# Ready-to-fly FPV racing quadcopter, 5-inch class

**Who needs it**
- Club pilots who race by camera and goggles. They want a craft that flies from the box and can be mended between heats.
- They buy the craft and its spares from specialist dealers, so few different spares should cover most crashes.

**Goals and targets**
- 1,500 a year.
- Dealer's shelf price about 500 dollars; works cost up to 230 dollars, with tools spread over three years.
- Mass without battery: 281 g.
- At most 310 mm wide and 310 mm long with propellers turning, and 80 mm high without battery.
- Peak thrust 19 N from each of the four rotors, at 34,000 rpm.
- Heats of two minutes, with full-throttle bursts of up to 5 s.
- A vertical knock of 100 N at any motor leaves no lasting bend.
- It often ends on its back. The ground must then not touch camera, boards or video antenna.
- Camera tilt can be set at the field anywhere from 35 to 50 degrees upward.
- A frame bent at one corner can be mended at the field in 10 minutes without soldering.

**Environment and safety**
- Outdoors in dry weather, over grass and dust.
- The motors stop when the pilot disarms or the radio link is lost.

**Must fit**
- Battery: 6S lithium polymer, 22.2 V nominal and 25.2 V full, 1,300 to 1,500 mAh, 230 g, with an XT60 plug.
- Propellers: 5-inch class, 5 mm bore, M5 thread, so that pilots can fit other makes.
- Pilot's gear: analog video at 5.8 GHz, control link at 868/915 MHz.

# The design

**What the thrust and the knock ask**

Four rotors at 19 N give 76 N. With a craft of some 322 g and a 230 g pack, that accelerates 0.552 kg at about 138 m/s², so the battery pulls on its fixing with 0.23 × 138 = 32 N. The frame's hard case is the knock: 100 N at a motor, at the end of an arm.

**Four discs inside 310 mm**

I take three-bladed propellers 129.6 mm across. A plus layout, with one rotor at the nose, would leave 310 − 130 = 180 mm between the side motors and 127 mm between neighbours, so the discs would overlap. With the motors on a square of 147 mm, the discs clear each other by 17.5 mm and the craft spans 277 mm both ways.

A one-piece cross would save screws, but one bent arm would scrap the frame. I make four separate arms, held between a bottom plate and a clamp plate. They are flat and chamfered on both faces, so one spare fits every corner; two are simply turned over.

Arms aimed at the centre would meet where the battery strap has to pass. Mine run at 38 degrees to the cross axis, through the standoffs. Their roots stop 11.5 mm from the middle, which leaves 23 mm for a 20 mm strap, and the standoff's screw also holds the arm. A second screw sits 12 mm further in.

The battery goes underneath. On top, its 32 N would load the top plate and standoffs; below, it is strapped to the plate that already holds the arms. The price is that the pack takes every upright landing. A stone could pierce a cell and start a fire, so a stiff guard lies under the pack, inside the strap: glass-epoxy sheet, 1.5 mm thick and 36 by 74 mm, which adds 7 g. The strap runs in notches in its sides, where it alone covers the pack's edges. Drop tests on stones have to settle the guard's thickness before release.

**Aluminium or carbon**

Each arm is 5 mm thick. Its worst section is at the standoff hole, 75.6 mm from the motor, where about 10.1 mm of width remains. The knock gives 100 × 75.6 / (10.1 × 5² / 6) = 180 MPa, and peak thrust 34 MPa. 7075-T6 yields at about 500. A 4 mm arm would also survive, at 280 MPa, but with half the stiffness.

Carbon sheet would take about 35 g off arms and bottom plate: 81 g × (1 − 1.6/2.8). That is most of my excess mass. But the sheet costs several times as much as 7075 and wears cutters fast, and with 6,000 arms a year the cost aim decides for aluminium. Arms, bottom plate and clamp plate are milled from sheet and anodised.

In flight the top plate carries only radios and fin. It is routed from 2 mm phenolic laminate, half as dense as aluminium and no screen to the radios.

**Rotor and motor**

At 2,020 rpm per volt, a motor gives 60 / (2π × 2,020) = 4.7 mN m per ampere, so 0.24 N m at 50 A. The ideal power for 19 N through this disc is 460 W. With a figure of merit of 0.6, which I assume, the propeller needs 770 W, or 0.22 N m at 34,000 rpm. That leaves little in hand, and no reducer is needed.

I buy wound stators, magnets and bearings, and turn the base, bell, flux ring and shaft. The aluminium bell carries a steel flux ring with 14 magnets. The air gap is only 0.2 mm, so both bearing seats are cut in one chucking.

Two 684 bearings carry the 4 mm journal. An O-ring, squeezed by 0.25 mm under the lower bearing, takes up the end play. Thrust hangs on that O-ring, so the rotor rises slightly at full throttle, away from the windings.

The shaft is 42CrMo4. Titanium would save over a gram each, but costs more. The nut clamps the propeller on the bell: 1 N m of tightening gives about 1 kN, and friction at the seat then holds 1,000 × 0.2 × 0.0037 = 0.7 N m, three times the peak torque. How much of it remains once the plastic hub has crept is to be measured.

At 34,000 rpm a blade of about 1 g, centred at 31 mm, pulls 0.001 × 0.031 × 3,560² = 390 N. The flared root then bears 33 MPa, and polycarbonate yields at about 60; fatigue over many bursts has to be tested before release. Moulding suits 6,000 propellers a year plus spares. The melt needs about 1.1 mm at the tips, which costs some thrust and current.

**Boards, leads and camera**

The speed controller, 33 by 45 mm, sets the standoffs 54 mm apart lengthwise, with 1.5 mm free to each pair; the camera's mounts round the front pair leave 0.5 mm. The flight controller sits above it. Both stand on rubber grommets, because the arms can ring: 3 × 71,000 × 115 / 70³ = 71 N/mm under about 43 g gives about 200 Hz, which the rotors pass through near 12,000 rpm.

Three leads from each motor lie under a clear cover on the arm and climb to the speed controller's side. An eight-way harness joins the boards. The radios hang under the top plate, and their leads lie in folds so that the plate can lift with everything plugged in.

The 14 mm camera turns on two M2 screws between moulded TPU cheeks, which are pushed onto the front standoffs. Two steel pins stop it at 30 and 55 degrees. The rear standoffs carry the video antenna's holder, also TPU.

For landings on its back I could raise the whole top plate, but a fin is lighter. This one is soft TPU and stands 31.8 mm above the plate near the nose. Turned over, the craft rests on the fin and two propellers; the rear pair brings the antenna nearest the ground.

**Building and mending**

Arms go on the bottom plate, then the clamp plate with the stack screws already in it, the root screws, standoffs and motors. The speed controller gets its battery leads and capacitor on the bench, where the iron reaches its underside. It then gets its grommets, goes down the stack screws onto spacers and takes the motor leads. Flight controller, camera and antenna holder follow. The top plate is held 35 mm up while its radios are plugged in. Then the strap closes round pad and guard, and the propellers go on last.

To change an arm, the pilot takes off the battery and its guard, peels off the cover, undoes three motor screws and two frame screws with one 2 mm key, and slides the arm out. The leads stay soldered.

**Check against the brief**

The model's arms and bottom plate are still aluminium.

- Size: met, at 277 by 277 mm (limit 310) and 73.3 mm high (limit 80) from the strap to the fin's tip.
- Mass: missed. I estimate at least 322 g (four rotors of about 20 g, a 3 g camera and 239 g for the rest, with the boards still bare), so 41 g or more over. Carbon arms and bottom plate would be the first change. They leave 322 − 35 = 287 g, still 6 g over, and the boards' parts come on top. Before release the carbon parts must be priced, and the buyer must say whether to pay for them or take the heavier craft, as both miss.
- Thrust and speed: to be tested; the torque margin rests on the assumed figure of merit, and the thick tips work against it.
- Heats and bursts: to be tested. A 1,300 mAh pack emptied in two minutes gives 39 A on average, within the plug's 60 A, but a full burst draws 200 A. I expect the speed controller to bear that for 10 s in flight. In still air it overheats, so bench runs need a fan. A fan can be forgotten, so the speed controller also throttles back by itself once its bridges pass 110 °C. Before release a run without a fan must show that this saves it, and flights must show that it spares the 5 s bursts. If the plug overheats in them, at over three times its rating, the current must be capped.
- Knock: to be tested. By calculation the arm bears it, at 180 MPa, and so do its two frame screws, at up to 100 × (75.6 + 12) / 12 = 730 N or 145 MPa. I have not worked out the two plates that pass the bending on; that sum must come before release.
- On its back: met at rest, with over 3 mm under the antenna holder; a hard drop is to be tested.
- Camera tilt: met, 30 to 55 degrees for the 35 to 50 asked. Only friction holds it, so a crash can shift it.
- Field repair: an arm is changed without soldering, met; the 10 minutes are to be tested, and a bent plate takes longer than an arm.
- Spares: one arm fits all corners; crash trials must show which others dealers need.
- Grass and dust: to be tested. The bearings are shielded, but the windings are open.
- Stopping: to be tested with the radio. There is no switch or fuse; pulling the plug isolates the craft.
- Battery and radio interfaces: met, by XT60, 5.8 GHz analog and 868/915 MHz.
- Propeller interface: bore and M5 thread met, but the 12 mm stud less the 5.7 mm nut leaves 6.3 mm for the hub, and the thread starts 5.2 mm above the seat. Other makes' hubs have to be measured, and the stud lengthened if they are thicker, or threaded further down if they are thinner than 5.2 mm.
- Cost: not costed. Parts and labour must be priced against the 230 dollars, and the dealer's margin against the 500. Tools come to roughly 65,000 dollars, or 14 dollars a craft over three years, half of it for propellers. Bought propellers with hubs 5.2 to 6.3 mm thick fit the same stud if that proves too much.

design.py (build123d, millimetres) builds the pieces and their assembly, and ends with product, the parts list, where each made piece names the folder of its shop programs. Its other words: bodies: what moves as one, the first standing still; joins: how the copies of a body hold; joints: a tree, each at 0 in the pose drawn; holds_by: the pair that keeps a setting, or hand, or load; flexible: thin and springy; stops: copies that meet at the end of a range; cables: drawn only; order: each copy with the way it comes from, and how far; show: about six seconds of the product at work; in_place: wound, tied or threaded where it sits; yearly: how many are made in a year; spec: the ratings, loads, sizes and flows of such a product; drives: what moves each axis; tools: tool points with their payload; balances: it walks, flies, swims or balances; tolerances: datums, sizes and fits that matter, by piece. Part 1 of 2:

FILE: design.py
"""5-inch FPV racing quadcopter. The nose points to +y, the right side to +x."""
import functools
import math

from build123d import *


# ---- Layout and levels
DIAGONAL = 208
SPAN = DIAGONAL / 2 / math.sqrt(2)  # each motor axis from the centre lines
POST_X, POST_Y = 14, 27  # standoffs; each arm runs from its motor through one
ARM_ANGLE = math.degrees(math.atan2(SPAN - POST_Y, SPAN - POST_X))
ARM_REACH = math.hypot(SPAN - POST_X, SPAN - POST_Y)
STRAP_T, GUARD_T, PAD_T, PLATE_T, ARM_T, CLAMP_T, POST_H = 1.5, 1.5, 3, 2, 5, 3, 23.5
PAD_Z = STRAP_T + GUARD_T
BOTTOM_Z = PAD_Z + PAD_T
ARM_Z = BOTTOM_Z + PLATE_T
MOTOR_Z = ARM_Z + ARM_T
DECK_Z = MOTOR_Z + CLAMP_T
TOP_Z = DECK_Z + POST_H
ROOF_Z = TOP_Z + PLATE_T
M3, M3_CLEAR, M2, M2_CLEAR = 3, 3.2, 2, 2.2
DRAFT = 1

# ---- Arms: u runs outward from the motor axis, v toward the nose or tail. Corners are (x, y, radius).
ARM_EDGE = 0.4
MOTOR_PCD, MOTOR_RELIEF = 16, 6.5  # 16 x 16 M3 motor pattern
ROOT_PITCH = 12  # from the standoff to the inner root screw
ROOT_GAP, ROOT_END = 0.1, 11.5  # the roots meet in pairs and leave a way for the strap
ARM_INNER = [(-70, -5.7, 50), (-13, -4, 8), (-5.5, -10.8, 3), (0.5, -7.6, 3.5), (7, -11.2, 3), (10.2, -7.4, 3)]
ARM_OUTER = [(10, 11.2, 1.5), (1.8, 10.4, 4), (-9.8, 4.1, 18), (-33, 4.5, 120), (-62, 7, 60), (-72, 7.3, 3)]
ARM_ROOT = [(ROOT_GAP, 27, 1), (ROOT_GAP, ROOT_END, 1), (3.6, ROOT_END, 2)]  # in the frame's x and y

# ---- Plates
PLATE_EDGE, CLAMP_EDGE = 0.3, 0.5
BOTTOM_QUARTER = [(15, 11.3, 1.6), (19.8, 12.5, 2), (19.8, 24, 4), (22.4, 28.5, 2), (18.3, 35.8, 2), (12.1, 35.8, 1.6), (12.1, 41.5, 2)]
BOTTOM_WINDOW = (16, 14, 3)
TAIL_Y = BOTTOM_QUARTER[-1][1]
TIE_X, TIE_Y, TIE_SLOT = 9.4, 38.4, (3, 1.8)
CLAMP_QUARTER = [(15.5, 9, 3), (20, 13, 2), (20.2, 31.3, 2), (17.2, 35.8, 2), (13.2, 36, 3)]
CLAMP_NOTCH = (0, 27.6, 8)
CLAMP_WINDOW = (19, 29, 4)
TOP_HALF = [(4.3, -27.6, 2), (6.3, -30, 1.5), (10.2, -30, 3), (14, -34.6, 2.5), (18.9, -27.6, 2.5), (13, -11, 12),
            (13, 12.5, 12), (19, 26.5, 3), (15.5, 33, 3), (9, 30.5, 3)]
TOP_SLOT_W = 2
TOP_SLOTS = [((3.5, -8), (3.5, -18.6)), ((9.6, -14.6), (9.6, -20.4)), ((4.8, -22), (6.8, -24)), ((5.5, 15.8), (8.8, 15.8))]
TOP_HOLE, TOP_PATTERN = 2, 20  # 20 x 20 M2 board pattern
POST_D, POST_WAIST, POST_BAND, POST_THREAD = 6, 5.6, 5, 8
KNURL_TEETH, KNURL_ROWS, KNURL_PITCH = 12, 5, 0.8

# ---- Motor: heights from the arm's top face
BELL_D, RING_BORE, RING_Z, RING_TOP = 26.8, 25.2, 6, 14.9
RIM_EDGE, RIM_TOP, CROWN_Z, SEAT_Z, SEAT_D = 16.8, 17.3, 18.8, 19.2, 9.6
SPIGOT_Z, SKIRT_BORE, SKIRT_TOP, WEB_Z, WEB_D = 13.7, 23.6, 15.6, 16.3, 12  # underside of the bell
SPOKE_PAIRS, WINDOW_Z = 5, 15.4
BELL_VEE = [(4.6, 0, 1.4), (11.8, -3.9, 0.8), (12.5, 0, 11), (11.8, 3.9, 0.8)]  # window inside a pair of spokes
BELL_GAP = [(5.4, -2, 0.8), (12, -2.8, 0.8), (12.3, 0, 11), (12, 2.8, 0.8), (5.4, 2, 0.8)]  # window between two pairs
STATOR_D, STATOR_H, STATOR_Z, TEETH, TOOTH_W, YOKE_D, SHOE_T, SLOT_OPEN = 22, 7.5, 6.2, 12, 1.5, 13, 0.8, 1.3
TURNS, TURN_W, COIL_R, COIL_END = 4, 0.8, 6.7, 1.5
POLES, AIR_GAP, MAGNET_W, MAGNET_GLUE = 14, 0.2, 4.4, 0.04
FINGER_Z, MAGNET_SLOT = SPIGOT_Z - 2, MAGNET_W + 0.1  # fingers of the bell stand between the magnets and set their pitch
PUTTY = (0.6, 0.9, 1.6)  # a dab of balancing putty; its size and place differ from rotor to rotor
FOOT_H, FOOT_R, FOOT_NECK, BOSS_D, TUBE_D, TUBE_TOP, LAND_D = 3, 2.7, 2.5, 12.4, 10.6, 14.2, 7.8
GLUE, BEARING_PRESS, RING_PRESS = 0.04, 0.012, 0.03  # play of the stator's bonded seat, grip of a bearing seat and of the flux ring
BEARING_BORE, BEARING_D, BEARING_W, INNER_D, OUTER_BORE = 4, 9, 4, 5.6, 6  # 684 ZZ of class P5, 0 to 0.04 under in width
BEARING_Z, BEARING_SEAT = (2.6, TUBE_TOP - BEARING_W), BEARING_D - BEARING_PRESS
SHAFT_END, SHAFT_TOP, SHAFT_D, SHAFT_BORE, SHAFT_BORE_DEEP, COLLAR_D, THREAD_Z = 1.85, 31.2, 5, 2.8, 10, 7, 24.4  # M5 propeller shaft
JOURNAL_D, ABUTMENT_D = BEARING_BORE - 0.012, 5.1  # slides into the bearings, and bears on the inner ring only
SHAFT_PRESS, SHAFT_PLAY, END_THREAD, END_THREAD_DEEP, END_DRILL, END_DRILL_DEEP = 0.032, 0.04, 2.5, 5, 2.05, 7
WASHER_T, ORING_CORD = 0.5, 1  # the O-ring is squeezed by 0.25, and by 0.05 to 0.37 at the limits of journal, land, bearings and cord

# ---- Propeller, 5.1 x 3.6 inch. Rows: radius, y of leading and trailing edge, their heights, thickness.
BLADES, HUB_D, HUB_H, HUB_BORE = 3, 12.8, 6.3, 5
HUB_POCKET_D, HUB_POCKET_R, HUB_POCKET_DEEP = 2, 4.4, 4.5  # one between each two blades
BLADE_ROWS = [(3, 3, -4.4, 4, 1.6, 4.2), (8, 5, -5.5, 5, 1.1, 3), (13, 6.1, -6.3, 6.3, 0.8, 2.4), (20, 6.4, -7.4, 6.6, 0.7, 2),
              (30, 6.4, -7, 6.3, 0.8, 1.6), (40, 6.2, -5.6, 5.7, 1.3, 1.4), (50, 4.8, -4.4, 4.6, 1.9, 1.2), (57, 3.1, -4.1, 3.7, 2.1, 1.1),
              (61, 1.7, -4.1, 3.2, 2.1, 1.1), (63.5, 0.2, -3.9, 2.7, 2, 1.1), (64.7, -1.2, -3.2, 2.4, 2.1, 1)]
CAMBER, ROOT_BLEND = 0.04, 0.6  # at 34,000 rpm a blade pulls 394 N, and its flared root bears 33 MPa
# The melt needs a wall of 1.1 out to the tip and close to the trailing edge, which is finest where the blade is fastest.
BLADE_WALL, BLADE_NOSE, BLADE_TAIL, TAIL_SHARE, TAIL_TAPER = 1.1, 0.25, 0.4, 0.06, 0.7
BLADE_STATIONS = (0, 0.03, 0.12, 0.27, 0.46, 0.67, 0.84, 0.94, 1)
NUT_FLANGE, NUT_FLANGE_H, NUT_AF, NUT_HEX_TOP, NUT_CROWN, NUT_H = 11.8, 1.3, 8, 4.3, 7.6, 5.7
NUT_RING_D, NUT_RING_Z, NUT_LIP_D, NUT_LIP_T = 7, 4.5, 6.6, 0.2  # the crown is rolled over a nylon ring

# ---- Wire covers
COVER_FROM, COVER_L, COVER_W, COVER_H, COVER_WALL, COVER_BEVEL = 16, 44, 7.2, 3.6, 0.6, 0.8

# ---- Fin. Rows: height over the top plate, y of the rear face and of the front edge, half width.
FIN_BASE_T, FIN_SCREW_Y, VISOR_STEP, FIN_BLEND, FIN_RECESS_D, FIN_RECESS = 3, 11, 0.7, 1.5, 6.4, 0.5
FIN_HALF = [(3, 7.2, 3), (7, 16, 6), (13, 21.4, 10), (18.9, 24.2, 2), (18.6, 31.2, 3), (12.4, 34.2, 2), (10, 38.4, 1)]
VISOR_HALF = [(9.3, 30.8, 1), (14, 36.4, 0), (14, 40, 0)]
FIN_ROWS = [(2, 15.6, 35, 7.5), (4.5, 17.6, 33.9, 6.5), (10.5, 19.9, 32, 4.9), (18, 21.6, 30.2, 3.2), (25, 22.9, 28.9, 2.5), (31.3, 23.9, 28, 2.2)]
FIN_CORE = [(0, 20, 31, 3.6), (10.5, 21.8, 28.6, 2.4), (18, 23.3, 27.2, 1.1)]

# ---- Antenna holder and video antenna
SLEEVE_BORE, HOLDER_H, HOLDER_WEB_H = POST_WAIST - 0.06, 8.8, 7  # the soft sleeves grip waist and knurl of a standoff
HOLDER_SLEEVE = [(9.8, -28.8), (12.2, -31.2), (15.7, -31.2), (18.2, -28.7), (18.2, -25.3), (15.7, -22.8), (12.3, -22.8), (9.8, -25.3)]
HOLDER_WEB = [(12.9, -30.7), (10.9, -28.7), (3.4, -36.2), (5.2, -38.4)]
HOLDER_WINDOW = (7.6, -33.8, 3.5, 3.6, 3.4, 1.1)  # middle of its floor, width, height, corner
ANTENNA_TILT, ANTENNA_Y, SOCKET_FRONT, SOCKET_D, SOCKET_L = 50, -34.5, -32.5, 13.3, 20  # the axis leaves the holder's underside at ANTENNA_Y
SOCKET_MOUTH, SOCKET_MOUTH_DEEP, SOCKET_BORE, SOCKET_FLOOR, SOCKET_NECK = 10.2, 4, 8.8, 8, 4
ANTENNA_D, ANTENNA_L, ANTENNA_STEM = 9, 11.8, 3

# ---- Camera and its cheeks
CAMERA_Y, CAMERA_W, CAMERA_BACK, CAMERA_FRONT, LENS_D, LENS_END = 33.5, 14, 6, 5, 10, 12.5  # 14 mm nano camera
CAMERA_Z = DECK_Z + POST_H / 2
TILT, TILT_MIN, TILT_MAX = 40, 30, 55
CHEEK_T, CHEEK_LUG_H, STOP_D, STOP_L, STOP_LEVER, STOP_PRESS = 3, 5.8, 2, 18, 5.5, 0.2
CHEEK_SIDE = [(23, POST_H / 2, 0), (31, POST_H / 2, 0), (38.5, 3, 3)]  # y and height over the pivot
CHEEK_LUG = [(CAMERA_W / 2, 23), (15.8, 23.15), (18, 25.2), (18, 28.8), (15.8, 30.85), (CAMERA_W / 2, 31)]

# ---- Board stack, 25.5 x 25.5 M3
STACK, BOARD_T, BOARD_HOLE, SPACER_H, GROMMET_D, GROMMET_END = 25.5, 1.6, 4, 1.5, 6, 2.8
GROMMET_H = BOARD_T + 2 * GROMMET_END
ESC_Z = DECK_Z + SPACER_H + GROMMET_END
FC_Z = ESC_Z + GROMMET_H + SPACER_H
STACK_NUT_Z = FC_Z + BOARD_T + GROMMET_END
ESC_SIZE, FC_SIZE, BOARD_CORNER = (33, 45), (32.6, 32.6), 2
PHASE_X, PHASE_Y, PHASE_HOLE, PHASE_WIRE = 14.7, (1.5, 4.5, 7.5), 1.2, 1.8  # 20 AWG motor leads
BATTERY_X, BATTERY_Y, BATTERY_HOLE, LEAD_D, LEAD_CORE = 7.6, -19.8, 2.8, 4.2, 2.5  # 12 AWG battery leads
CAP_D, CAP_L, CAP_Y, CAP_Z, CAP_PITCH, CAP_LEG, CAP_HOLE, CAP_HOLE_Y = 10, 12.5, -ESC_SIZE[1] / 2, ESC_Z + 4.2, 5, 0.6, 0.9, -20.8
HARNESS_X, HARNESS_Y, CAMERA_SOCKET_X, RADIO_SOCKET_X, SOCKET_PITCH = -3.5, 19.5, 6, 4.4, 1  # JST SH sockets
SIGNAL_WIRE, COAX = 0.6, 1.1

# ---- Battery plug, to the XT60's standard sizes
PLUG_W, PLUG_H, PLUG_L, PLUG_WALL, PLUG_DEEP, PLUG_COVER_L, PIN_D, PIN_PITCH = 15.7, 8.1, 14, 0.7, 8, 9.5, 3.5, 7.2
PLUG_Y, PLUG_Z, PLUG_DIP, PLUG_CORNER = -44.2, DECK_Z + 2.5, 12, 1.6

# ---- Radios, pad and strap
VTX_SIZE, VTX_Y, RX_SIZE, RX_Y, TAPE_T = (18, 19), -2.5, (18, 11), -19.5, 0.8
DIPOLE_L, DIPOLE_WIRE, DIPOLE_BODY = 150, 1, (21.6, 4, 3.8)  # 868/915 MHz T dipole
TIE_W, TIE_T, TIE_HEAD = 1.8, 0.8, (3, 3, 2.4)
STRAP_W = 20
PAD_QUARTER = [(13.5, 9.5, 1.2), (10.5, 10, 1.5), (10.5, 15.5, 1.5), (13.5, 16, 1.2), (13.5, 21, 3), (9.5, 25, 3), (9.5, 35, 3)]  # notched for the key to the stack screws
PAD_RELIEF = 6.5
GUARD_QUARTER = [(14.8, 11.3, 1.6), (18, 12.3, 1.5), (18, 37, 4)]  # notched for the strap

SIGNS = [(1, -1), (1, 1), (-1, 1), (-1, -1)]  # rotors 1 to 4: rear right, front right, front left, rear left
BLADE_POSE, BELL_POSE = [199, -20, 199, -20], -80
ROOT_X = POST_X - ROOT_PITCH * math.cos(math.radians(ARM_ANGLE))
ROOT_Y = POST_Y - ROOT_PITCH * math.sin(math.radians(ARM_ANGLE))
LOW = (Align.CENTER, Align.CENTER, Align.MIN)
HIGH = (Align.CENTER, Align.CENTER, Align.MAX)


# ---- Outlines

def four(x, y):
    return [(sx * x, sy * y) for sx, sy in SIGNS]


def turned(x, y, angle):
    c, s = math.cos(math.radians(angle)), math.sin(math.radians(angle))
    return x * c - y * s, x * s + y * c


def both_sides(half):
    """The right half of an outline, rear to front, and its mirror image."""
    return half + [(-x, *rest) for x, *rest in half[::-1] if x]


def four_ways(quarter):
    return both_sides([(x, -y, r) for x, y, r in quarter[::-1]] + quarter)


def corner_arcs(corners):
    """For each corner of an outline: where its radius starts, its middle and its end."""
    arcs = []
    for k, (x, y, r) in enumerate(corners):
        here = Vector(x, y)
        a, b = ((Vector(*corners[i % len(corners)][:2]) - here).normalized() for i in (k - 1, k + 1))
        half = math.radians(a.get_angle(b)) / 2
        arcs.append((here + a * (r / math.tan(half)), here + (a + b).normalized() * (r / math.sin(half) - r), here + b * (r / math.tan(half))))
    return arcs


def outline(corners):
    """The face inside an outline with rounded corners."""
    arcs, edges = corner_arcs(corners), []
    for k, (start, middle, end) in enumerate(arcs):
        edges.append(Edge.make_line(arcs[k - 1][2], start))
        if corners[k][2]:
            edges.append(Edge.make_three_point_arc(start, middle, end))
    return Face(Wire(edges))


def turn_profile(points):
    """Revolves (radius, z) points about Z in the active part."""
    revolve(Plane.XZ * outline([(r, z, 0) for r, z in points]), Axis.Z)


def tube(outside, bore, length):
    with BuildPart() as part:
        Cylinder(outside / 2, length, align=LOW)
        Cylinder(bore / 2, length, align=LOW, mode=Mode.SUBTRACT)
    return part.part


ARM_OUTLINE = ARM_INNER + ARM_OUTER + [(*turned(x - SPAN, y - SPAN, -ARM_ANGLE), r) for x, y, r in ARM_ROOT]
ARM_HOLES = [(-ARM_REACH, 0), (-ARM_REACH - ROOT_PITCH, 0)]
MOTOR_HOLES = [turned(MOTOR_PCD / 2, 0, 45 + 90 * k) for k in range(4)]
PAD_HOLES = MOTOR_HOLES[:1] + MOTOR_HOLES[2:]  # three screws: the guard's flank leaves no room for a fourth
BOTTOM_OUTLINE = four_ways(BOTTOM_QUARTER)
BOTTOM_HOLES = four(POST_X, POST_Y) + four(ROOT_X, ROOT_Y) + four(STACK / 2, STACK / 2)  # the last four pass a key to the stack screws
CLAMP_OUTLINE = four_ways(CLAMP_QUARTER + [CLAMP_NOTCH])
TOP_OUTLINE = both_sides(TOP_HALF)
PAD_OUTLINE = four_ways(PAD_QUARTER)
GUARD_OUTLINE = four_ways(GUARD_QUARTER)
FOOT_END = MOTOR_PCD / 2 + FOOT_R
FOOT_OUTLINE = [(*turned(x, y, 45 + 90 * k), r) for k in range(4) for x, y, r in
                [(FOOT_END, -FOOT_R, FOOT_NECK), (FOOT_END, FOOT_R, FOOT_NECK), (BOSS_D / 2, FOOT_R, 1.8), (FOOT_R, BOSS_D / 2, 1.8)]]
BELL_WINDOWS = [[(*turned(x, y, 360 / SPOKE_PAIRS * (k + shift)), r) for x, y, r in window]
                for k in range(SPOKE_PAIRS) for window, shift in ((BELL_VEE, 0), (BELL_GAP, 0.5))]
COVER_OUTLINE = [(s * (COVER_W / 2 - w - dx), z) for w, way in ((0, 1), (COVER_WALL, -1)) for s in (way, -way) for dx, z in
                 [(0, 0), (0, COVER_H - COVER_BEVEL - 0.4 * w), (COVER_BEVEL - 0.6 * w, COVER_H - w)][::s * way]]


# ---- Frame

def make_arm():
    with BuildPart() as arm:
        extrude(outline(ARM_OUTLINE), ARM_T, dir=(0, 0, 1))
        chamfer(arm.edges().group_by(Axis.Z)[0] + arm.edges().group_by(Axis.Z)[-1], ARM_EDGE)
        Hole(MOTOR_RELIEF / 2)
        with Locations(*PAD_HOLES, *ARM_HOLES):
            Hole(M3_CLEAR / 2)
    return arm.part


def make_bottom_plate():
    with BuildPart() as plate:
        with BuildSketch():
            add(outline(BOTTOM_OUTLINE))
            RectangleRounded(*BOTTOM_WINDOW, mode=Mode.SUBTRACT)
            with Locations(*four(TIE_X, TIE_Y)):
                SlotOverall(*TIE_SLOT, mode=Mode.SUBTRACT)
        extrude(amount=PLATE_T)
        chamfer(plate.faces().sort_by(Axis.Z)[-1].outer_wire().edges(), PLATE_EDGE)
        with Locations(*BOTTOM_HOLES):
            Hole(M3_CLEAR / 2)
    return plate.part


def make_clamp_plate():
    with BuildPart() as plate:
        with BuildSketch():
            add(outline(CLAMP_OUTLINE))
            RectangleRounded(*CLAMP_WINDOW, mode=Mode.SUBTRACT)
        extrude(amount=CLAMP_T)
        chamfer(plate.edges().group_by(Axis.Z)[-1], CLAMP_EDGE)
        with Locations(*four(POST_X, POST_Y)):
            Hole(M3_CLEAR / 2)
        with Locations(*four(ROOT_X, ROOT_Y), *four(STACK / 2, STACK / 2)):
            Hole(M3 / 2)  # tapped
    return plate.part


def make_top_plate():
    with BuildPart() as plate:
        with BuildSketch():
            add(outline(TOP_OUTLINE))
            for side in (1, -1):
                for (x0, y0), (x1, y1) in TOP_SLOTS:
                    SlotCenterPoint((side * (x0 + x1) / 2, (y0 + y1) / 2), (side * x1, y1), TOP_SLOT_W, mode=Mode.SUBTRACT)
        extrude(amount=PLATE_T)
        chamfer(plate.faces().sort_by(Axis.Z)[-1].outer_wire().edges(), PLATE_EDGE)
        with Locations(*four(POST_X, POST_Y)):
            Hole(M3_CLEAR / 2)
        with Locations(*four(TOP_PATTERN / 2, TOP_PATTERN / 2)):
            Hole(TOP_HOLE / 2)
        with Locations((0, FIN_SCREW_Y)):
            Hole(M2_CLEAR / 2)
    return plate.part


def make_standoff():
    """With a diamond knurl on both end bands, bored through and tapped at both ends."""
    waist, edge, foot = POST_WAIST / 2, 0.1, POST_WAIST / 2 - 0.1
    end = [(M3 / 2, 0), (waist - edge, 0), (waist, edge)]
    rows = [((POST_BAND + (2 * k + 1 - KNURL_ROWS) * KNURL_PITCH) / 2, k * 180 / KNURL_TEETH) for k in range(KNURL_ROWS)]
    with BuildPart() as diamond:
        for r, share in ((foot, 0.98), (POST_D / 2, 0.25)):
            with BuildSketch(Plane.YZ.offset(r)):
                w, h = share * math.pi * foot / KNURL_TEETH, share * KNURL_PITCH
                Polygon((w, 0), (0, h), (-w, 0), (0, -h))
        loft()
    with BuildPart() as post:
        turn_profile(end + [(r, POST_H - z) for r, z in end[::-1]]
                     + [(M3 / 2, POST_H - POST_THREAD), (1.25, POST_H - POST_THREAD), (1.25, POST_THREAD), (M3 / 2, POST_THREAD)])
        with Locations(*[Pos(0, 0, at) * Rot(0, 0, turn) for z, turn in rows for at in (z, POST_H - z)]), PolarLocations(0, KNURL_TEETH):
            add(diamond.part)
    return post.part


def make_wire_cover():
    with BuildPart() as cover:
        extrude(Plane.YZ * outline([(y, z, 0) for y, z in COVER_OUTLINE]), COVER_L, dir=(1, 0, 0))
    return cover.part


def make_battery_pad():
    with BuildPart() as pad:
        with BuildSketch():
            add(outline(PAD_OUTLINE))
            with Locations((0, ROOT_Y), (0, -ROOT_Y)):
                SlotCenterToCenter(2 * ROOT_X, PAD_RELIEF, mode=Mode.SUBTRACT)  # round the inner root screws
        extrude(amount=PAD_T)
    return pad.part


def make_pack_guard():
    """Goes under the battery; while none is fitted, the strap holds it against the pad."""
    with BuildPart() as guard:
        extrude(outline(GUARD_OUTLINE), GUARD_T, dir=(0, 0, 1))
        chamfer(guard.edges().group_by(Axis.Z)[0], PLATE_EDGE)  # spares the strap
    return guard.part


# ---- Motor

def make_motor_base():
    seat, lead = BEARING_SEAT / 2, 0.2
    with BuildPart() as base:
        extrude(outline(FOOT_OUTLINE), FOOT_H, dir=(0, 0, 1))
        turn_profile([(0, FOOT_H), (BOSS_D / 2, FOOT_H), (BOSS_D / 2, STATOR_Z), (TUBE_D / 2, STATOR_Z), (TUBE_D / 2, TUBE_TOP - lead),
                      (TUBE_D / 2 - lead, TUBE_TOP), (0, TUBE_TOP)])
        bore = [(0, 0), (seat + 0.3, 0), (seat, 0.3), (seat, BEARING_Z[0] + BEARING_W), (LAND_D / 2, BEARING_Z[0] + BEARING_W),
                (LAND_D / 2, BEARING_Z[1]), (seat, BEARING_Z[1]), (seat, TUBE_TOP - 0.3), (seat + 0.3, TUBE_TOP), (0, TUBE_TOP)]
        revolve(Plane.XZ * outline([(r, z, 0) for r, z in bore]), Axis.Z, mode=Mode.SUBTRACT)
        with Locations(*MOTOR_HOLES):
            Cylinder(M3 / 2, FOOT_H, align=LOW, mode=Mode.SUBTRACT)  # tapped
    return base.part


BELL_TOP = [(SEAT_D / 2, SEAT_Z), (SEAT_D / 2 + 0.4, CROWN_Z), (RING_BORE / 2, RIM_TOP), (BELL_D / 2, RIM_EDGE)]
SPIGOT_D = RING_BORE + RING_PRESS


def make_bell():
    with BuildPart() as bell:
        turn_profile([(SHAFT_D / 2, WEB_Z + 0.3), (SHAFT_D / 2, SEAT_Z), *BELL_TOP, (BELL_D / 2, RING_TOP), (SPIGOT_D / 2, RING_TOP),
                      (SPIGOT_D / 2, FINGER_Z + 0.3), (SPIGOT_D / 2 - 0.3, FINGER_Z), (SKIRT_BORE / 2, FINGER_Z), (SKIRT_BORE / 2, SKIRT_TOP),
                      (WEB_D / 2, WEB_Z), (SHAFT_D / 2 + 0.3, WEB_Z)])
        with Locations((0, 0, FINGER_Z)), PolarLocations(SKIRT_BORE / 2, POLES):
            Box(2, MAGNET_SLOT, SPIGOT_Z - FINGER_Z, align=LOW, mode=Mode.SUBTRACT)
        for window in BELL_WINDOWS:
            extrude(Pos(0, 0, WINDOW_Z) * outline(window), SEAT_Z - WINDOW_Z, dir=(0, 0, 1), mode=Mode.SUBTRACT)
    return bell.part


def make_flux_ring():
    return tube(BELL_D, RING_BORE, RING_TOP - RING_Z)


SHAFT_PROFILE = [(JOURNAL_D / 2 - 0.3, SHAFT_END), (JOURNAL_D / 2, SHAFT_END + 0.3), (JOURNAL_D / 2, TUBE_TOP), (ABUTMENT_D / 2, TUBE_TOP),
                 (ABUTMENT_D / 2, TUBE_TOP + 0.5), (COLLAR_D / 2, TUBE_TOP + 1.4), (COLLAR_D / 2, WEB_Z), ((SHAFT_D + SHAFT_PRESS) / 2, WEB_Z),
                 ((SHAFT_D + SHAFT_PRESS) / 2, SEAT_Z - 0.4), ((SHAFT_D - SHAFT_PLAY) / 2, SEAT_Z), ((SHAFT_D - SHAFT_PLAY) / 2, SHAFT_TOP - 0.5),
                 (SHAFT_D / 2 - 0.5, SHAFT_TOP)]


def make_motor_shaft():
    """Bored from both ends and solid between; M5 at the top, M2.5 in the lower end."""
    top, low = SHAFT_TOP - SHAFT_BORE_DEEP, SHAFT_END + END_DRILL_DEEP
    with BuildPart() as shaft:
        turn_profile(SHAFT_PROFILE + [(SHAFT_BORE / 2, SHAFT_TOP), (SHAFT_BORE / 2, top), (0, top - 0.18 * SHAFT_BORE), (0, low + 0.18 * END_DRILL),
                                      (END_DRILL / 2, low), (END_DRILL / 2, SHAFT_END + END_THREAD_DEEP),
                                      (END_THREAD / 2, SHAFT_END + END_THREAD_DEEP), (END_THREAD / 2, SHAFT_END)])
    return shaft.part


def make_stator_core():
    with BuildPart() as core:
        with BuildSketch():
            Circle(STATOR_D / 2)
            Circle(STATOR_D / 2 - SHOE_T, mode=Mode.SUBTRACT)
            with PolarLocations(STATOR_D / 2, TEETH, 180 / TEETH):
                Rectangle(3 * SHOE_T, SLOT_OPEN, mode=Mode.SUBTRACT)
            with PolarLocations((STATOR_D - SHOE_T) / 4, TEETH):
                Rectangle((STATOR_D - SHOE_T) / 2, TOOTH_W)
            Circle(YOKE_D / 2)
            Circle((TUBE_D + GLUE) / 2, mode=Mode.SUBTRACT)
        extrude(amount=STATOR_H)
    return core.part


def make_windings():
    """A coil on each tooth, and the ring of links between the phases under them."""
    with BuildPart() as coil:
        for k in range(TURNS):
            r = COIL_R + k * TURN_W
            width = 2 * r * math.tan(math.pi / TEETH) - 0.2
            with BuildSketch(Plane.YZ.offset(r)):
                with Locations((0, STATOR_H / 2)):
                    RectangleRounded(width, STATOR_H + 2 * COIL_END, 1.5)
            turn = extrude(amount=TURN_W, mode=Mode.PRIVATE)
            add(turn.chamfer(0.25, None, turn.edges().group_by(Axis.X)[0] + turn.edges().group_by(Axis.X)[-1]))
        with Locations((STATOR_D / 2, 0, 0)):
            Box(STATOR_D, TOOTH_W, STATOR_H, align=LOW, mode=Mode.SUBTRACT)
    with BuildPart() as windings:
        with PolarLocations(0, TEETH):
            add(coil.part)
        with Locations((0, 0, -COIL_END - 0.2)):
            add(tube(2 * COIL_R + 2.1, 2 * COIL_R + 1.1, 0.7))
    return windings.part


def make_magnet():
    """An arc with parallel flanks."""
    with BuildPart() as magnet:
        with BuildSketch():
            Circle(RING_BORE / 2 - MAGNET_GLUE)
            Circle(STATOR_D / 2 + AIR_GAP, mode=Mode.SUBTRACT)
            Rectangle(RING_BORE, MAGNET_W, align=(Align.MIN, Align.CENTER), mode=Mode.INTERSECT)
        extrude(amount=STATOR_H)
    return magnet.part


def make_putty():
    """Against a wall at x = 0."""
    with BuildPart() as putty:
        Box(*PUTTY, align=(Align.MAX, Align.CENTER, Align.MIN))
        fillet(putty.faces().sort_by(Axis.X)[0].edges(), 0.3)
    return putty.part


def make_o_ring():
    with BuildPart() as ring:
        Torus((BEARING_BORE + ORING_CORD) / 2, ORING_CORD / 2)
    return ring.part


# ---- Propeller

def camber_point(row, share, hand, lift=0):
    """A point of a blade's section, from 0 at the leading to 1 at the trailing edge; lift 1 is the upper face, -1 the lower."""
    r, lead, trail, lead_z, trail_z, thick = row
    chord, nose = lead - trail, math.sqrt(abs(share))
    tail, slope = max(BLADE_TAIL, TAIL_SHARE * chord), (lead_z - trail_z) / chord + 4 * CAMBER * (2 * share - 1)
    edge = BLADE_NOSE + (tail - BLADE_NOSE) * share
    swell = edge + (thick - edge) * 1.6 * nose * (1 - share ** 3)  # a round nose, and thickest at half the chord as fast sections are
    least = min(thick, BLADE_WALL * math.hypot(1, slope), BLADE_NOSE + nose * math.sqrt(chord), tail + TAIL_TAPER * (1 - share) * chord)
    z = lead_z + (trail_z - lead_z) * share + CAMBER * chord * 4 * share * (1 - share)
    return Vector(r, hand * (lead - chord * share), z + lift * max(swell, least) / 2)


def blade_section(row, hand):
    upper, lower = ([camber_point(row, share, hand, lift) for share in BLADE_STATIONS] for lift in (1, -1))
    steps = list(range(len(BLADE_STATIONS)))
    return Wire([Edge.make_spline(upper, parameters=steps), Edge.make_line(upper[-1], lower[-1]),
                 Edge.make_spline(lower[::-1], parameters=steps), Edge.make_line(lower[0], upper[0])])


@functools.cache
def propeller_blank(hand):
    """Before the hub is bored. hand 1 lifts when it turns anticlockwise, seen from above."""
    blade = Solid.make_loft([blade_section(row, hand) for row in BLADE_ROWS])
    with BuildPart() as prop:
        with BuildSketch():
            Circle(HUB_D / 2)
        extrude(amount=HUB_H, taper=0.6)
        with PolarLocations(0, BLADES):
            add(blade)
        on_hub = lambda edge: all(abs(math.hypot(end.X, end.Y) - HUB_D / 2) < 0.1 for end in edge.vertices())
        fillet(prop.edges().filter_by(GeomType.BSPLINE).filter_by(on_hub), ROOT_BLEND)
        with Locations((0, 0, HUB_H)), PolarLocations(HUB_POCKET_R, BLADES, 180 / BLADES):
            Cone(HUB_POCKET_D / 2 - 0.08, HUB_POCKET_D / 2, HUB_POCKET_DEEP, align=HIGH, mode=Mode.SUBTRACT)
    return prop.part


@functools.cache
def propeller(hand):
    with BuildPart() as prop:
        add(propeller_blank(hand))
        Hole(HUB_BORE / 2)
    return prop.part


def make_propeller_ccw():
    return propeller(1)


def make_propeller_cw():
    return propeller(-1)


def make_nut_ring():
    return tube(NUT_RING_D, SHAFT_D, NUT_H - NUT_LIP_T - NUT_RING_Z)


def make_prop_nut():
    with BuildPart() as nut:
        with BuildSketch():
            RegularPolygon(NUT_AF / 2, 6, major_radius=False)
        extrude(amount=NUT_HEX_TOP)
        Cone(NUT_AF / 2 + 1.7 * NUT_HEX_TOP, NUT_AF / 2, NUT_HEX_TOP, align=LOW, mode=Mode.INTERSECT)
        turn_profile([(0, 0), (NUT_FLANGE / 2, 0), (NUT_FLANGE / 2, NUT_FLANGE_H - 0.4), (NUT_CROWN / 2, NUT_FLANGE_H + 0.2), (NUT_CROWN / 2, NUT_H), (0, NUT_H)])
        fillet(nut.edges().group_by(Axis.Z)[-1], 0.45)
        with Locations((0, 0, NUT_H)):
            CounterBoreHole(SHAFT_D / 2, NUT_LIP_D / 2, NUT_LIP_T)
        with Locations((0, 0, NUT_RING_Z)):
            add(make_nut_ring(), mode=Mode.SUBTRACT)
    return nut.part



def fin_section(height, rear, front, half):
    """A flat back with round corners, and flanks that curve to a pointed front."""
    corner = 0.3 + 0.2 * half
    corners = both_sides([(half, rear, corner), (0.85 * half, (rear + front) / 2 + corner, half), (0, front + 0.3, 0.4)])
    return (Pos(0, 0, height) * outline(corners)).outer_wire()


@functools.cache
def make_fin():
    plan, (height, rear, front, half) = outline(both_sides(FIN_HALF)), FIN_ROWS[-1]
    with BuildPart() as fin:
        Box(4 * POST_X, 4 * POST_Y, FIN_BASE_T, align=LOW)
        add(Solid.make_loft([fin_section(*row) for row in FIN_ROWS]))
        deck = fin.faces().filter_by(Plane.XY).sort_by(Axis.Z)[1]
        fillet(deck.inner_wires()[0].edges(), FIN_BLEND)
        deck = fin.faces().filter_by(Plane.XY).sort_by(Axis.Z)[1]
        extrude(plan, height, dir=(0, 0, 1), mode=Mode.INTERSECT)
        rim = (Pos(0, 0, FIN_BASE_T) * plan).outer_wire()
        chamfer(fin.edges().filter_by(lambda edge: rim.distance_to(edge @ 0.5) < 0.4), 0.4)
        extrude(deck & Pos(0, 0, FIN_BASE_T) * outline(both_sides(VISOR_HALF)), VISOR_STEP, dir=(0, 0, -1), mode=Mode.SUBTRACT)
        add(Solid.make_loft([fin_section(*FIN_ROWS[-1]), fin_section(height + 0.5, rear + 0.6, front - 0.5, half - 0.5)]))
        add(Solid.make_loft([fin_section(*row) for row in FIN_CORE], ruled=True), mode=Mode.SUBTRACT)
        with Locations((POST_X, POST_Y, FIN_BASE_T), (-POST_X, POST_Y, FIN_BASE_T)):
            CounterBoreHole(M3_CLEAR / 2, FIN_RECESS_D / 2, FIN_RECESS)
        with Locations((0, FIN_SCREW_Y)):
            Cylinder(M2_CLEAR / 2, FIN_BASE_T, align=LOW, mode=Mode.SUBTRACT)
    return fin.part


ANTENNA_PLANE = Plane((0, ANTENNA_Y, 0), x_dir=(1, 0, 0), z_dir=(0, *turned(-1, 0, -ANTENNA_TILT)))
SOCKET_PROFILE = [(SOCKET_NECK / 2 - 0.2, -4), (SOCKET_NECK / 2, SOCKET_FLOOR), (SOCKET_BORE / 2 - 0.05, SOCKET_FLOOR),
                  (SOCKET_BORE / 2 + 0.03, SOCKET_L - SOCKET_MOUTH_DEEP - 0.6), (SOCKET_MOUTH / 2 - 0.05, SOCKET_L - SOCKET_MOUTH_DEEP), (SOCKET_MOUTH / 2, SOCKET_L)]


def holder_window(side, length):
    """The core of a window in the web; it runs across the craft and widens outward."""
    x, y, z, w, h, r = HOLDER_WINDOW
    section = lambda at, more: Plane.YZ.offset(side * at) * outline([(y + dy, z + dz, r + more) for dy, dz in four(w / 2 + more, h / 2 + more)])
    return Solid.make_loft([section(x, 0).outer_wire(), section(x + length, 0.015 * length).outer_wire()])


def sleeve_core(side):
    """The core of a sleeve's bore. It is tightest at the top, on the standoff's knurl, and opens downward by its draft."""
    return Solid.make_cone(SLEEVE_BORE / 2 + 0.01 * HOLDER_H, SLEEVE_BORE / 2, HOLDER_H, Plane((side * POST_X, -POST_Y, 0)))


@functools.cache
def make_antenna_holder():
    with BuildPart() as holder:
        with BuildSketch(ANTENNA_PLANE.offset(SOCKET_L)):
            RegularPolygon(SOCKET_D / 2, 6)
        extrude(amount=-SOCKET_L - SOCKET_D / 2, taper=-DRAFT / 2)
        split(bisect_by=Plane.XY)
        split(bisect_by=Plane.XZ.offset(-SOCKET_FRONT))
        for side in (1, -1):
            for points, height in ((HOLDER_WEB, HOLDER_WEB_H), (HOLDER_SLEEVE, HOLDER_H)):
                extrude(outline([(side * x, y, 0) for x, y in points[::-side]]), height, dir=(0, 0, 1), taper=DRAFT)
            add([holder_window(side, 8), sleeve_core(side)], mode=Mode.SUBTRACT)
        bore = outline([(r, z, 0) for r, z in [(0, SOCKET_PROFILE[0][1]), *SOCKET_PROFILE, (0, SOCKET_L)]])
        add(ANTENNA_PLANE * Solid.revolve(Plane.XZ * bore, 360, Axis.Z), mode=Mode.SUBTRACT)
    return holder.part


# The camera's back meets one pin with its lower half at the least tilt, and one with its upper half at the most.
STOPS = [turned(-CAMERA_BACK - STOP_D / 2, lever, tilt) for lever, tilt in ((-STOP_LEVER, TILT_MIN), (STOP_LEVER, TILT_MAX))]


@functools.cache
def make_camera_cheek():
    """The right cheek, about the height of the pivot; turned over, it is the left one."""
    inner = Plane.YZ.offset(CAMERA_W / 2)
    with BuildPart() as cheek:
        extrude(inner * outline([(y, -z, r) for y, z, r in CHEEK_SIDE] + CHEEK_SIDE[::-1]), CHEEK_T, dir=(1, 0, 0))
        for way in (1, -1):
            extrude(Pos(0, 0, way * POST_H / 2) * outline([(x, y, 0) for x, y in CHEEK_LUG]), CHEEK_LUG_H, dir=(0, 0, -way))
        with Locations((POST_X, POST_Y)):
            Cylinder(SLEEVE_BORE / 2, POST_H, mode=Mode.SUBTRACT)
        with Locations(inner.location * Pos(CAMERA_Y, 0)):
            Cylinder(M2_CLEAR / 2, CHEEK_T, align=LOW, mode=Mode.SUBTRACT)
            with Locations(*[(y, way * z) for y, z in STOPS for way in (1, -1)]):
                Cylinder((STOP_D - STOP_PRESS) / 2, (STOP_L - CAMERA_W) / 2, align=LOW, mode=Mode.SUBTRACT)
    return cheek.part


# ---- Boards, drawn bare

PHASE_PADS = [(sx * PHASE_X, sy * y) for sx, sy in SIGNS for y in PHASE_Y]


def board(size, holes):
    with BuildPart() as bare:
        with BuildSketch():
            RectangleRounded(*size, BOARD_CORNER)
            for d, places in [(BOARD_HOLE, four(STACK / 2, STACK / 2)), *holes]:
                with Locations(*places):
                    Circle(d / 2, mode=Mode.SUBTRACT)
        extrude(amount=BOARD_T)
    return bare.part


def make_speed_controller():
    return board(ESC_SIZE, [(PHASE_HOLE, PHASE_PADS), (BATTERY_HOLE, [(s * BATTERY_X, BATTERY_Y) for s in (1, -1)]),
                            (CAP_HOLE, [(s * CAP_PITCH / 2, CAP_HOLE_Y) for s in (1, -1)])])


def make_flight_controller():
    return board(FC_SIZE, [])


# ---- Bought pieces

def button_screw(d, length):
    head, height, key = {2: (3.5, 1.3, 1.3), 2.5: (4.7, 1.4, 1.5), 3: (5.7, 1.65, 2)}[d]
    with BuildPart() as screw:
        with BuildSketch(Plane.XZ):
            with BuildLine():
                Polyline((0.6 * key, height), (0, height), (0, -length), (0.38 * d, -length), (d / 2, 0.12 * d - length), (d / 2, 0), (head / 2, 0), (head / 2, 0.15 * height))
                RadiusArc((head / 2, 0.15 * height), (0.6 * key, height), -0.55 * head)
            make_face()
        revolve(axis=Axis.Z)
        with BuildSketch(Plane.XY.offset(height)):
            RegularPolygon(key / 2, 6, major_radius=False)
        extrude(amount=-0.65 * height, mode=Mode.SUBTRACT)
    return screw.part


def hex_nut(d, flats, height, collar=0):
    with BuildPart() as nut:
        with BuildSketch():
            RegularPolygon(flats / 2, 6, major_radius=False)
        extrude(amount=height)
        if collar:  # holds the nylon ring
            Cylinder(0.47 * flats, height + collar, align=LOW)
            fillet(nut.edges().group_by(Axis.Z)[-1], 0.5)
        Hole(d / 2)
    return nut.part


def make_grommet():
    with BuildPart() as grommet:
        add(tube(GROMMET_D, M3, GROMMET_H))
        with Locations((0, 0, GROMMET_END)):
            add(tube(GROMMET_D, BOARD_HOLE, BOARD_T), mode=Mode.SUBTRACT)
    return grommet.part


def make_capacitor():
    """In the frame's place: the can lies behind the speed controller, and its legs bend down into the board."""
    with BuildPart() as cap:
        with Locations(Plane.XZ.offset(-CAP_Y) * Pos(0, CAP_Z)):
            Cylinder(CAP_D / 2, CAP_L, align=LOW)
        fillet(cap.edges().filter_by(GeomType.CIRCLE), 0.6)
        for x in (CAP_PITCH / 2, -CAP_PITCH / 2):
            with BuildLine() as leg:
                FilletPolyline((x, CAP_Y - 1, CAP_Z), (x, CAP_HOLE_Y, CAP_Z), (x, CAP_HOLE_Y, ESC_Z - 0.5), radius=1)
            with BuildSketch(Plane(leg.line @ 0, z_dir=leg.line % 0)):
                Circle(CAP_LEG / 2)
            sweep(path=leg.line)
    return cap.part


PLUG_PLANE = Plane((0, PLUG_Y, PLUG_Z), x_dir=(1, 0, 0), z_dir=(0, *turned(-1, 0, PLUG_DIP)))  # z points to the mouth


def plug_section(less):
    """The XT60's outline, keyed by two round corners on the minus side."""
    return outline([(x, y, 0.4 if x > 0 else 2.8 - less) for x, y in four(PLUG_W / 2 - less, PLUG_H / 2 - less)])


def make_plug_housing():
    with BuildPart() as housing:
        extrude(Pos(0, 0, PLUG_COVER_L) * plug_section(0), PLUG_L, dir=(0, 0, 1))
        extrude(Pos(0, 0, PLUG_COVER_L + PLUG_L) * plug_section(PLUG_WALL), PLUG_DEEP, dir=(0, 0, -1), mode=Mode.SUBTRACT)
        with GridLocations(PIN_PITCH, 0, 2, 1):
            Hole(PIN_D / 2)
    return housing.part


def make_plug_cover():
    with BuildPart() as cover:
        loft([plug_section(0.4), Pos(0, 0, PLUG_COVER_L - 1) * plug_section(0)])
        with BuildSketch(Plane.XZ):
            RectangleRounded(PLUG_W - 0.6, 2 * PLUG_L, PLUG_CORNER, align=(Align.CENTER, Align.MIN))
            with Locations((0, PLUG_CORNER)):
                Rectangle(PLUG_W, PLUG_L, align=(Align.CENTER, Align.MIN))
        extrude(amount=PLUG_H, both=True, mode=Mode.INTERSECT)
        extrude(Pos(0, 0, PLUG_COVER_L - 1) * plug_section(-0.2), 1, dir=(0, 0, 1))
        with GridLocations(PIN_PITCH, 0, 2, 1):
            Hole(LEAD_D / 2)
    return cover.part


def make_plug_pin():
    with BuildPart() as pin:
        Cylinder(PIN_D / 2, PLUG_L - 1.2, align=LOW)
        fillet(pin.edges().group_by(Axis.Z)[-1], 1.1)
        with Locations((0, 0, PLUG_L - 1.2)), PolarLocations(0, 2, 45, 180):
            Box(PIN_D, 0.4, 5, align=HIGH, mode=Mode.SUBTRACT)
    return pin.part


def make_battery_lead(side):
    """In the frame's place: from its hole in the speed controller, round the capacitor, to its pin."""
    start = Vector(side * BATTERY_X, BATTERY_Y + LEAD_D / 2, ESC_Z + BOARD_T + LEAD_D / 2 + 0.3)
    entry, pin = (PLUG_PLANE.from_local_coords((side * PIN_PITCH / 2, 0, z)) for z in (0, PLUG_COVER_L))
    with BuildPart() as lead:
        with BuildLine() as path:
            Spline(start, (side * 7.9, -33.5, ESC_Z + 2.6), entry, tangents=[(0, -1, 0), PLUG_PLANE.z_dir])
            Line(entry, pin)
        with BuildSketch(Plane(start, z_dir=(0, -1, 0))):
            Circle(LEAD_D / 2)
        sweep(path=path.line)
        with Locations((side * BATTERY_X, BATTERY_Y, ESC_Z)):
            Cylinder(LEAD_CORE / 2, start.Z - ESC_Z, align=LOW)  # the tinned end
    return lead.part


def make_camera():
    """About its pivot, looking along +y."""
    with BuildPart() as camera:
        with BuildSketch(Plane.XZ.offset(CAMERA_BACK)):
            RectangleRounded(CAMERA_W, CAMERA_W, 0.5)
        extrude(amount=-CAMERA_BACK - CAMERA_FRONT)
        with Locations(Rot(-90, 0, 0)):
            Cylinder(LENS_D / 2 - 1, LENS_END - 1, align=LOW)
            with Locations((0, 0, LENS_END)):
                Cylinder(LENS_D / 2, 4, align=HIGH)
                Cylinder(LENS_D / 2 - 1, 1, align=HIGH, mode=Mode.SUBTRACT)
        for way in (90, -90):
            with Locations(Rot(0, way, 0) * Pos(0, 0, CAMERA_W / 2)):
                Cylinder(M2 / 2, 4, align=HIGH, mode=Mode.SUBTRACT)  # tapped
    return camera.part


def make_stop_pin():
    with BuildPart() as pin:
        Cylinder(STOP_D / 2, STOP_L, align=LOW)
        chamfer(pin.edges().filter_by(GeomType.CIRCLE), 0.2)
    return pin.part


def make_lens():
    with BuildPart() as lens:
        Cylinder(LENS_D / 2 - 1, 1, align=LOW)
        fillet(lens.edges().group_by(Axis.Z)[-1], 0.8)
    return lens.part


def radio(size, can, socket):
    """A radio module, hanging from z = 0: board, shield can and U.FL socket."""
    with BuildPart() as module:
        with BuildSketch():
            RectangleRounded(*size, 1)
        extrude(amount=-1)
        with Locations((can[0], can[1], -1)):
            Box(can[2], can[3], 1.8, align=HIGH)
        with Locations((*socket, -1)):
            Box(2.6, 2.6, 0.4, align=HIGH)
            Cylinder(1, 1.8, align=HIGH)
    return module.part


def make_tape(size):
    with BuildPart() as tape:
        Box(size[0] - 2, size[1] - 2, TAPE_T, align=HIGH)
    return tape.part


def make_video_antenna():
    with BuildPart() as antenna:
        Cylinder(ANTENNA_D / 2, ANTENNA_L, align=LOW)
        chamfer(antenna.edges().group_by(Axis.Z)[-1], 1.1)
        Cylinder(ANTENNA_STEM / 2, 4, align=HIGH)
    return antenna.part


def make_dipole():
    with BuildPart() as dipole:
        Box(*DIPOLE_BODY, align=(Align.CENTER, Align.MAX, Align.MAX))
        with Locations((0, -DIPOLE_BODY[1] / 2, -DIPOLE_BODY[2] / 2)):
            Cylinder(DIPOLE_WIRE / 2, DIPOLE_L, rotation=(0, 90, 0))
    return dipole.part

def make_cable_tie():
    """Through the tail's slot and round the dipole, about the tail's upper edge."""
    front, back, low = TAIL_Y - TIE_Y - TIE_SLOT[1] / 2, -DIPOLE_BODY[1], -DIPOLE_BODY[2]
    loop = lambda t: outline([(front + t, t, t), (back - t, t, t), (back - t, low - t, t), (t, low - t, t), (front + t, -PLATE_T - t, t)])
    with BuildPart() as tie:
        extrude(Plane.YZ * loop(TIE_T), TIE_W / 2, both=True)
        with Locations((0, front + TIE_T)):
            Box(*TIE_HEAD, align=LOW)  # on top of the plate, away from the battery
        extrude(Plane.YZ * loop(0), TIE_W, both=True, mode=Mode.SUBTRACT)
    return tie.part


def make_strap():
    """Wound up on itself round bottom plate, pad and guard while no battery is fitted"""
    waist = 2 * BOTTOM_QUARTER[0][0]
    with BuildPart() as strap:
        with BuildSketch(Plane.XZ):
            with Locations((0, (STRAP_T + ARM_Z) / 2)):
                RectangleRounded(waist + 2 * STRAP_T, ARM_Z + STRAP_T, STRAP_T)
                Rectangle(waist, ARM_Z - STRAP_T, mode=Mode.SUBTRACT)
        extrude(amount=STRAP_W / 2, both=True)
    return strap.part


# ---- Places

HEADINGS = [math.degrees(math.atan2(sy * (SPAN - POST_Y), sx * (SPAN - POST_X))) for sx, sy in SIGNS]
AXES = [Pos(x, y, MOTOR_Z) for x, y in four(SPAN, SPAN)]
MOTORS = [axis * Rot(0, 0, heading) for axis, heading in zip(AXES, HEADINGS)]
BELLS = [axis * Rot(0, 0, BELL_POSE) for axis in AXES]
PUTTY_AT = [Rot(0, 0, 180 / POLES) * Pos(RING_BORE / 2, 0, STATOR_Z), Rot(0, 0, 180) * Pos(SKIRT_BORE / 2, 0, SPIGOT_Z)]
OVER = Rot(180, 0, 0)
CAMERA_AT = Pos(0, CAMERA_Y, CAMERA_Z) * Rot(TILT, 0, 0)
HOLDER_AT = Pos(0, 0, TOP_Z - HOLDER_H)
ANTENNA_AT = HOLDER_AT * ANTENNA_PLANE.location * Pos(0, 0, SOCKET_FLOOR)
STACK_AT = [Pos(x, y) for x, y in four(STACK / 2, STACK / 2)]
VTX_SOCKET, RX_SOCKET = (7.4, -7.8), (-7, -3.4)

if __name__ == "__main__":
    arm, standoff, cover, cheek = make_arm(), make_standoff(), make_wire_cover(), make_camera_cheek()
    base, bell, flux_ring, shaft = make_motor_base(), make_bell(), make_flux_ring(), make_motor_shaft()
    core, windings, magnet, putty, o_ring = make_stator_core(), make_windings(), make_magnet(), make_putty(), make_o_ring()
    outer_ring, inner_ring = tube(BEARING_D, OUTER_BORE, BEARING_W), tube(INNER_D, BEARING_BORE, BEARING_W)
    washer, spacer, grommet = tube(6, 2.7, WASHER_T), tube(6, M3_CLEAR, SPACER_H), make_grommet()
    prop_nut, nut_ring, stack_nut, pin, tie = make_prop_nut(), make_nut_ring(), hex_nut(M3, 5.5, 2.4, 1.6), make_plug_pin(), make_cable_tie()
    m3x8, m3x10, m3x16, m3x25 = (button_screw(M3, length) for length in (8, 10, 16, 25))
    end_screw, camera_screw, stop_pin = button_screw(END_THREAD, 4), button_screw(M2, 6), make_stop_pin()
    props = [axis * Pos(0, 0, SEAT_Z) * Rot(0, 0, angle) for axis, angle in zip(AXES, BLADE_POSE)]
    assembly = Compound(children=[
        Pos(0, 0, BOTTOM_Z) * make_bottom_plate(),  # Bottom plate-1
        *[at * (Pos(0, 0, -ARM_T) if sx == sy else OVER) * arm for at, (sx, sy) in zip(MOTORS, SIGNS)],  # Arm
        Pos(0, 0, MOTOR_Z) * make_clamp_plate(),  # Clamp plate-1
        *[Pos(x, y, BOTTOM_Z) * OVER * m3x10 for x, y in four(ROOT_X, ROOT_Y)],  # Root screw, thread lock
        *[Pos(x, y, BOTTOM_Z) * OVER * m3x16 for x, y in four(POST_X, POST_Y)],  # Standoff screw, thread lock
        *[Pos(x, y, DECK_Z) * standoff for x, y in four(POST_X, POST_Y)],  # Standoff
        Pos(0, 0, TOP_Z) * make_top_plate(),  # Top plate-1
        *[Pos(x, -POST_Y, ROOF_Z) * m3x8 for x in (POST_X, -POST_X)],  # Top screw, thread lock
        Pos(0, 0, ROOF_Z) * make_fin(),  # Fin-1
        *[Pos(x, POST_Y, ROOF_Z + FIN_BASE_T - FIN_RECESS) * m3x10 for x in (POST_X, -POST_X)],  # Fin screw, thread lock
        Pos(0, FIN_SCREW_Y, ROOF_Z + FIN_BASE_T) * button_screw(M2, 8),  # Fin tail screw, thread lock-1
        Pos(0, FIN_SCREW_Y, TOP_Z) * OVER * hex_nut(M2, 4, 1.6),  # Fin nut-1
        *[at * base for at in MOTORS],  # Motor base
        *[at * Pos(x, sx * sy * y, -ARM_T) * OVER * m3x8 for at, (sx, sy) in zip(MOTORS, SIGNS) for x, y in PAD_HOLES],  # Motor screw, thread lock
        *[at * Pos(0, 0, z) * outer_ring for at in MOTORS for z in BEARING_Z],  # Bearing outer ring
        *[at * Pos(0, 0, z) * inner_ring for at in MOTORS for z in BEARING_Z],  # Bearing inner ring
        *[at * Pos(0, 0, STATOR_Z) * core for at in MOTORS],  # Motor stator
        *[at * Pos(0, 0, STATOR_Z) * windings for at in MOTORS],  # Motor windings
        *[at * shaft for at in AXES],  # Motor shaft
        *[at * bell for at in BELLS],  # Motor bell
        *[at * Pos(0, 0, RING_Z) * flux_ring for at in AXES],  # Rotor flux ring
        *[at * Rot(0, 0, 360 * k / POLES) * Pos(0, 0, STATOR_Z) * magnet for at in BELLS for k in range(POLES)],  # Rotor magnet
        *[at * dab * putty for at in BELLS for dab in PUTTY_AT],  # Balancing putty
        *[at * Pos(0, 0, (SHAFT_END + BEARING_Z[0]) / 2) * o_ring for at in AXES],  # Preload O-ring
        *[at * Pos(0, 0, SHAFT_END - WASHER_T) * washer for at in AXES],  # Shaft washer
        *[at * Pos(0, 0, SHAFT_END - WASHER_T) * OVER * end_screw for at in AXES],  # Shaft screw, thread lock
        *[at * make_propeller_cw() for at in props[0::2]],  # Propeller CW
        *[at * make_propeller_ccw() for at in props[1::2]],  # Propeller CCW
        *[at * Pos(0, 0, SEAT_Z + HUB_H) * Rot(0, 0, 10) * prop_nut for at in AXES],  # Prop lock nut
        *[at * Pos(0, 0, SEAT_Z + HUB_H + NUT_RING_Z) * nut_ring for at in AXES],  # Prop nut ring
        *[at * Pos(-COVER_FROM - COVER_L, 0, 0) * cover for at in MOTORS],  # Wire cover
        *[at * Pos(0, 0, MOTOR_Z) * OVER * m3x25 for at in STACK_AT],  # Stack screw, thread lock
        *[at * Pos(0, 0, z - GROMMET_END - SPACER_H) * spacer for z in (ESC_Z, FC_Z) for at in STACK_AT],  # Stack spacer
        *[at * Pos(0, 0, z - GROMMET_END) * grommet for z in (ESC_Z, FC_Z) for at in STACK_AT],  # Grommet
        *[at * Pos(0, 0, STACK_NUT_Z) * Rot(0, 0, 30) * stack_nut for at in STACK_AT],  # Stack lock nut
        Pos(0, 0, ESC_Z) * make_speed_controller(),  # Speed controller-1
        Pos(0, 0, FC_Z) * make_flight_controller(),  # Flight controller-1
        make_capacitor(),  # Capacitor-1
        make_battery_lead(1),  # Battery lead plus-1
        make_battery_lead(-1),  # Battery lead minus-1
        PLUG_PLANE.location * make_plug_housing(),  # Battery plug-1
        PLUG_PLANE.location * make_plug_cover(),  # Battery plug cover-1
        *[PLUG_PLANE.location * Pos(s * PIN_PITCH / 2, 0, PLUG_COVER_L) * pin for s in (1, -1)],  # Battery plug pin
        *[Pos(0, 0, CAMERA_Z) * Rot(0, way, 0) * cheek for way in (0, 180)],  # Camera cheek
        *[Pos(-STOP_L / 2, CAMERA_Y + y, CAMERA_Z + z) * Rot(0, 90, 0) * stop_pin for y, z in STOPS],  # Tilt stop pin
        CAMERA_AT * make_camera(),  # Camera-1
        CAMERA_AT * Rot(-90, 0, 0) * Pos(0, 0, LENS_END - 1) * make_lens(),  # Camera lens-1
        *[CAMERA_AT * Rot(0, way, 0) * Pos(0, 0, CAMERA_W / 2 + CHEEK_T) * camera_screw for way in (90, -90)],  # Camera screw
        HOLDER_AT * make_antenna_holder(),  # Antenna holder-1
        ANTENNA_AT * make_video_antenna(),  # Video antenna-1
        Pos(0, VTX_Y, TOP_Z) * make_tape(VTX_SIZE),  # Transmitter tape-1
        Pos(0, VTX_Y, TOP_Z - TAPE_T) * radio(VTX_SIZE, (0, 1.6, 15, 13), VTX_SOCKET),  # Video transmitter-1
        Pos(0, RX_Y, TOP_Z) * make_tape(RX_SIZE),  # Receiver tape-1
        Pos(0, RX_Y, TOP_Z - TAPE_T) * radio(RX_SIZE, (1, 0, 10, 8), RX_SOCKET),  # Receiver-1
        Pos(0, -TAIL_Y, ARM_Z) * make_dipole(),  # Receiver antenna-1
        *[Pos(x, -TAIL_Y, ARM_Z) * tie for x in (TIE_X, -TIE_X)],  # Cable tie
        Pos(0, 0, PAD_Z) * make_battery_pad(),  # Battery pad-1
        Pos(0, 0, STRAP_T) * make_pack_guard(),  # Pack guard-1
        make_strap(),  # Battery strap-1
    ])


# ---- The product

def copy(piece, *numbers):
    return [f"{piece}-{n}" for n in numbers]


def each(piece, count=4):
    return copy(piece, *range(1, count + 1))


def of_motor(piece, n, count):
    return copy(piece, *range(count * (n - 1) + 1, count * n + 1))


def male(d, pitch, length):
    return [{"male": True, "d": d, "pitch": pitch, "from": [0, 0, 0], "to": [0, 0, -length]}]


def female(d, pitch, start, end):
    return {"male": False, "d": d, "pitch": pitch, "from": list(start), "to": list(end)}


def put(copies, way=None, travel=None):
    return {"put": copies, **({"from": list(way), "travel": travel} if way else {})}


UP, DOWN, ROTORS = (0, 0, 1), (0, 0, -1), (1, 2, 3, 4)
PROPELLERS = ["Propeller CW-1", "Propeller CCW-1", "Propeller CW-2", "Propeller CCW-2"]
LEAD_UNIT = "XT60 male battery plug, 60 A, with cover and 12 AWG silicone leads"
STATOR_UNIT = "wound brushless motor stator 2207.5, 12 slots, 2020 KV, 25.2 V, 50 A, with 20 AWG leads"
NUT_UNIT = "flanged nylon-insert lock nut M5, low, aluminium"
CAMERA_UNIT = "nano analog FPV camera 14 x 14, 5 V 0.6 W, 155 degree lens"
PIGTAIL = ["Battery lead plus-1", "Battery lead minus-1", "Battery plug-1", "Battery plug cover-1", *each("Battery plug pin", 2)]


def motor_steps(n):
    bearings = list(zip(of_motor("Bearing outer ring", n, 2), of_motor("Bearing inner ring", n, 2)))
    return [
        {"group": f"rotor {n}", "steps": [
            put(copy("Motor bell", n)), put(copy("Motor shaft", n), DOWN, 20), put(copy("Rotor flux ring", n), DOWN, 16),
            put(of_motor("Rotor magnet", n, POLES), DOWN, 14),
            # Once the glue has set, the rotor is balanced in two planes to G6.3, which is 0.025 g mm.
            *[put([dab], way, 14) for dab, way in zip(of_motor("Balancing putty", n, 2), (DOWN, UP))]]},
        {"group": f"motor {n}", "steps": [
            put(copy("Motor base", n)), put(list(bearings[0]), DOWN, 10), put(list(bearings[1]), UP, 8),
            put([f"Motor stator-{n}", f"Motor windings-{n}"], UP, 12), put([f"@rotor {n}"], UP, 18),
            put(copy("Preload O-ring", n), DOWN, 6), put(copy("Shaft washer", n), DOWN, 6), put(copy("Shaft screw, thread lock", n), DOWN, 8)]},
        put([f"@motor {n}"], UP, 20), put(of_motor("Motor screw, thread lock", n, len(PAD_HOLES)), DOWN, 12)]


def stack_steps(name, first, *soldered):
    """A board takes its through-hole parts and its four grommets aside, where the iron reaches its underside,
    then goes down the stack screws onto its spacers."""
    numbers = range(first, first + 4)
    return [put(copy("Stack spacer", *numbers), UP, 26),
            {"group": name.lower(), "steps": [put([f"{name}-1"]), *[put(part, UP, 12) for part in soldered], put(copy("Grommet", *numbers), UP, 8)]},
            put([f"@{name.lower()}"], UP, 26)]
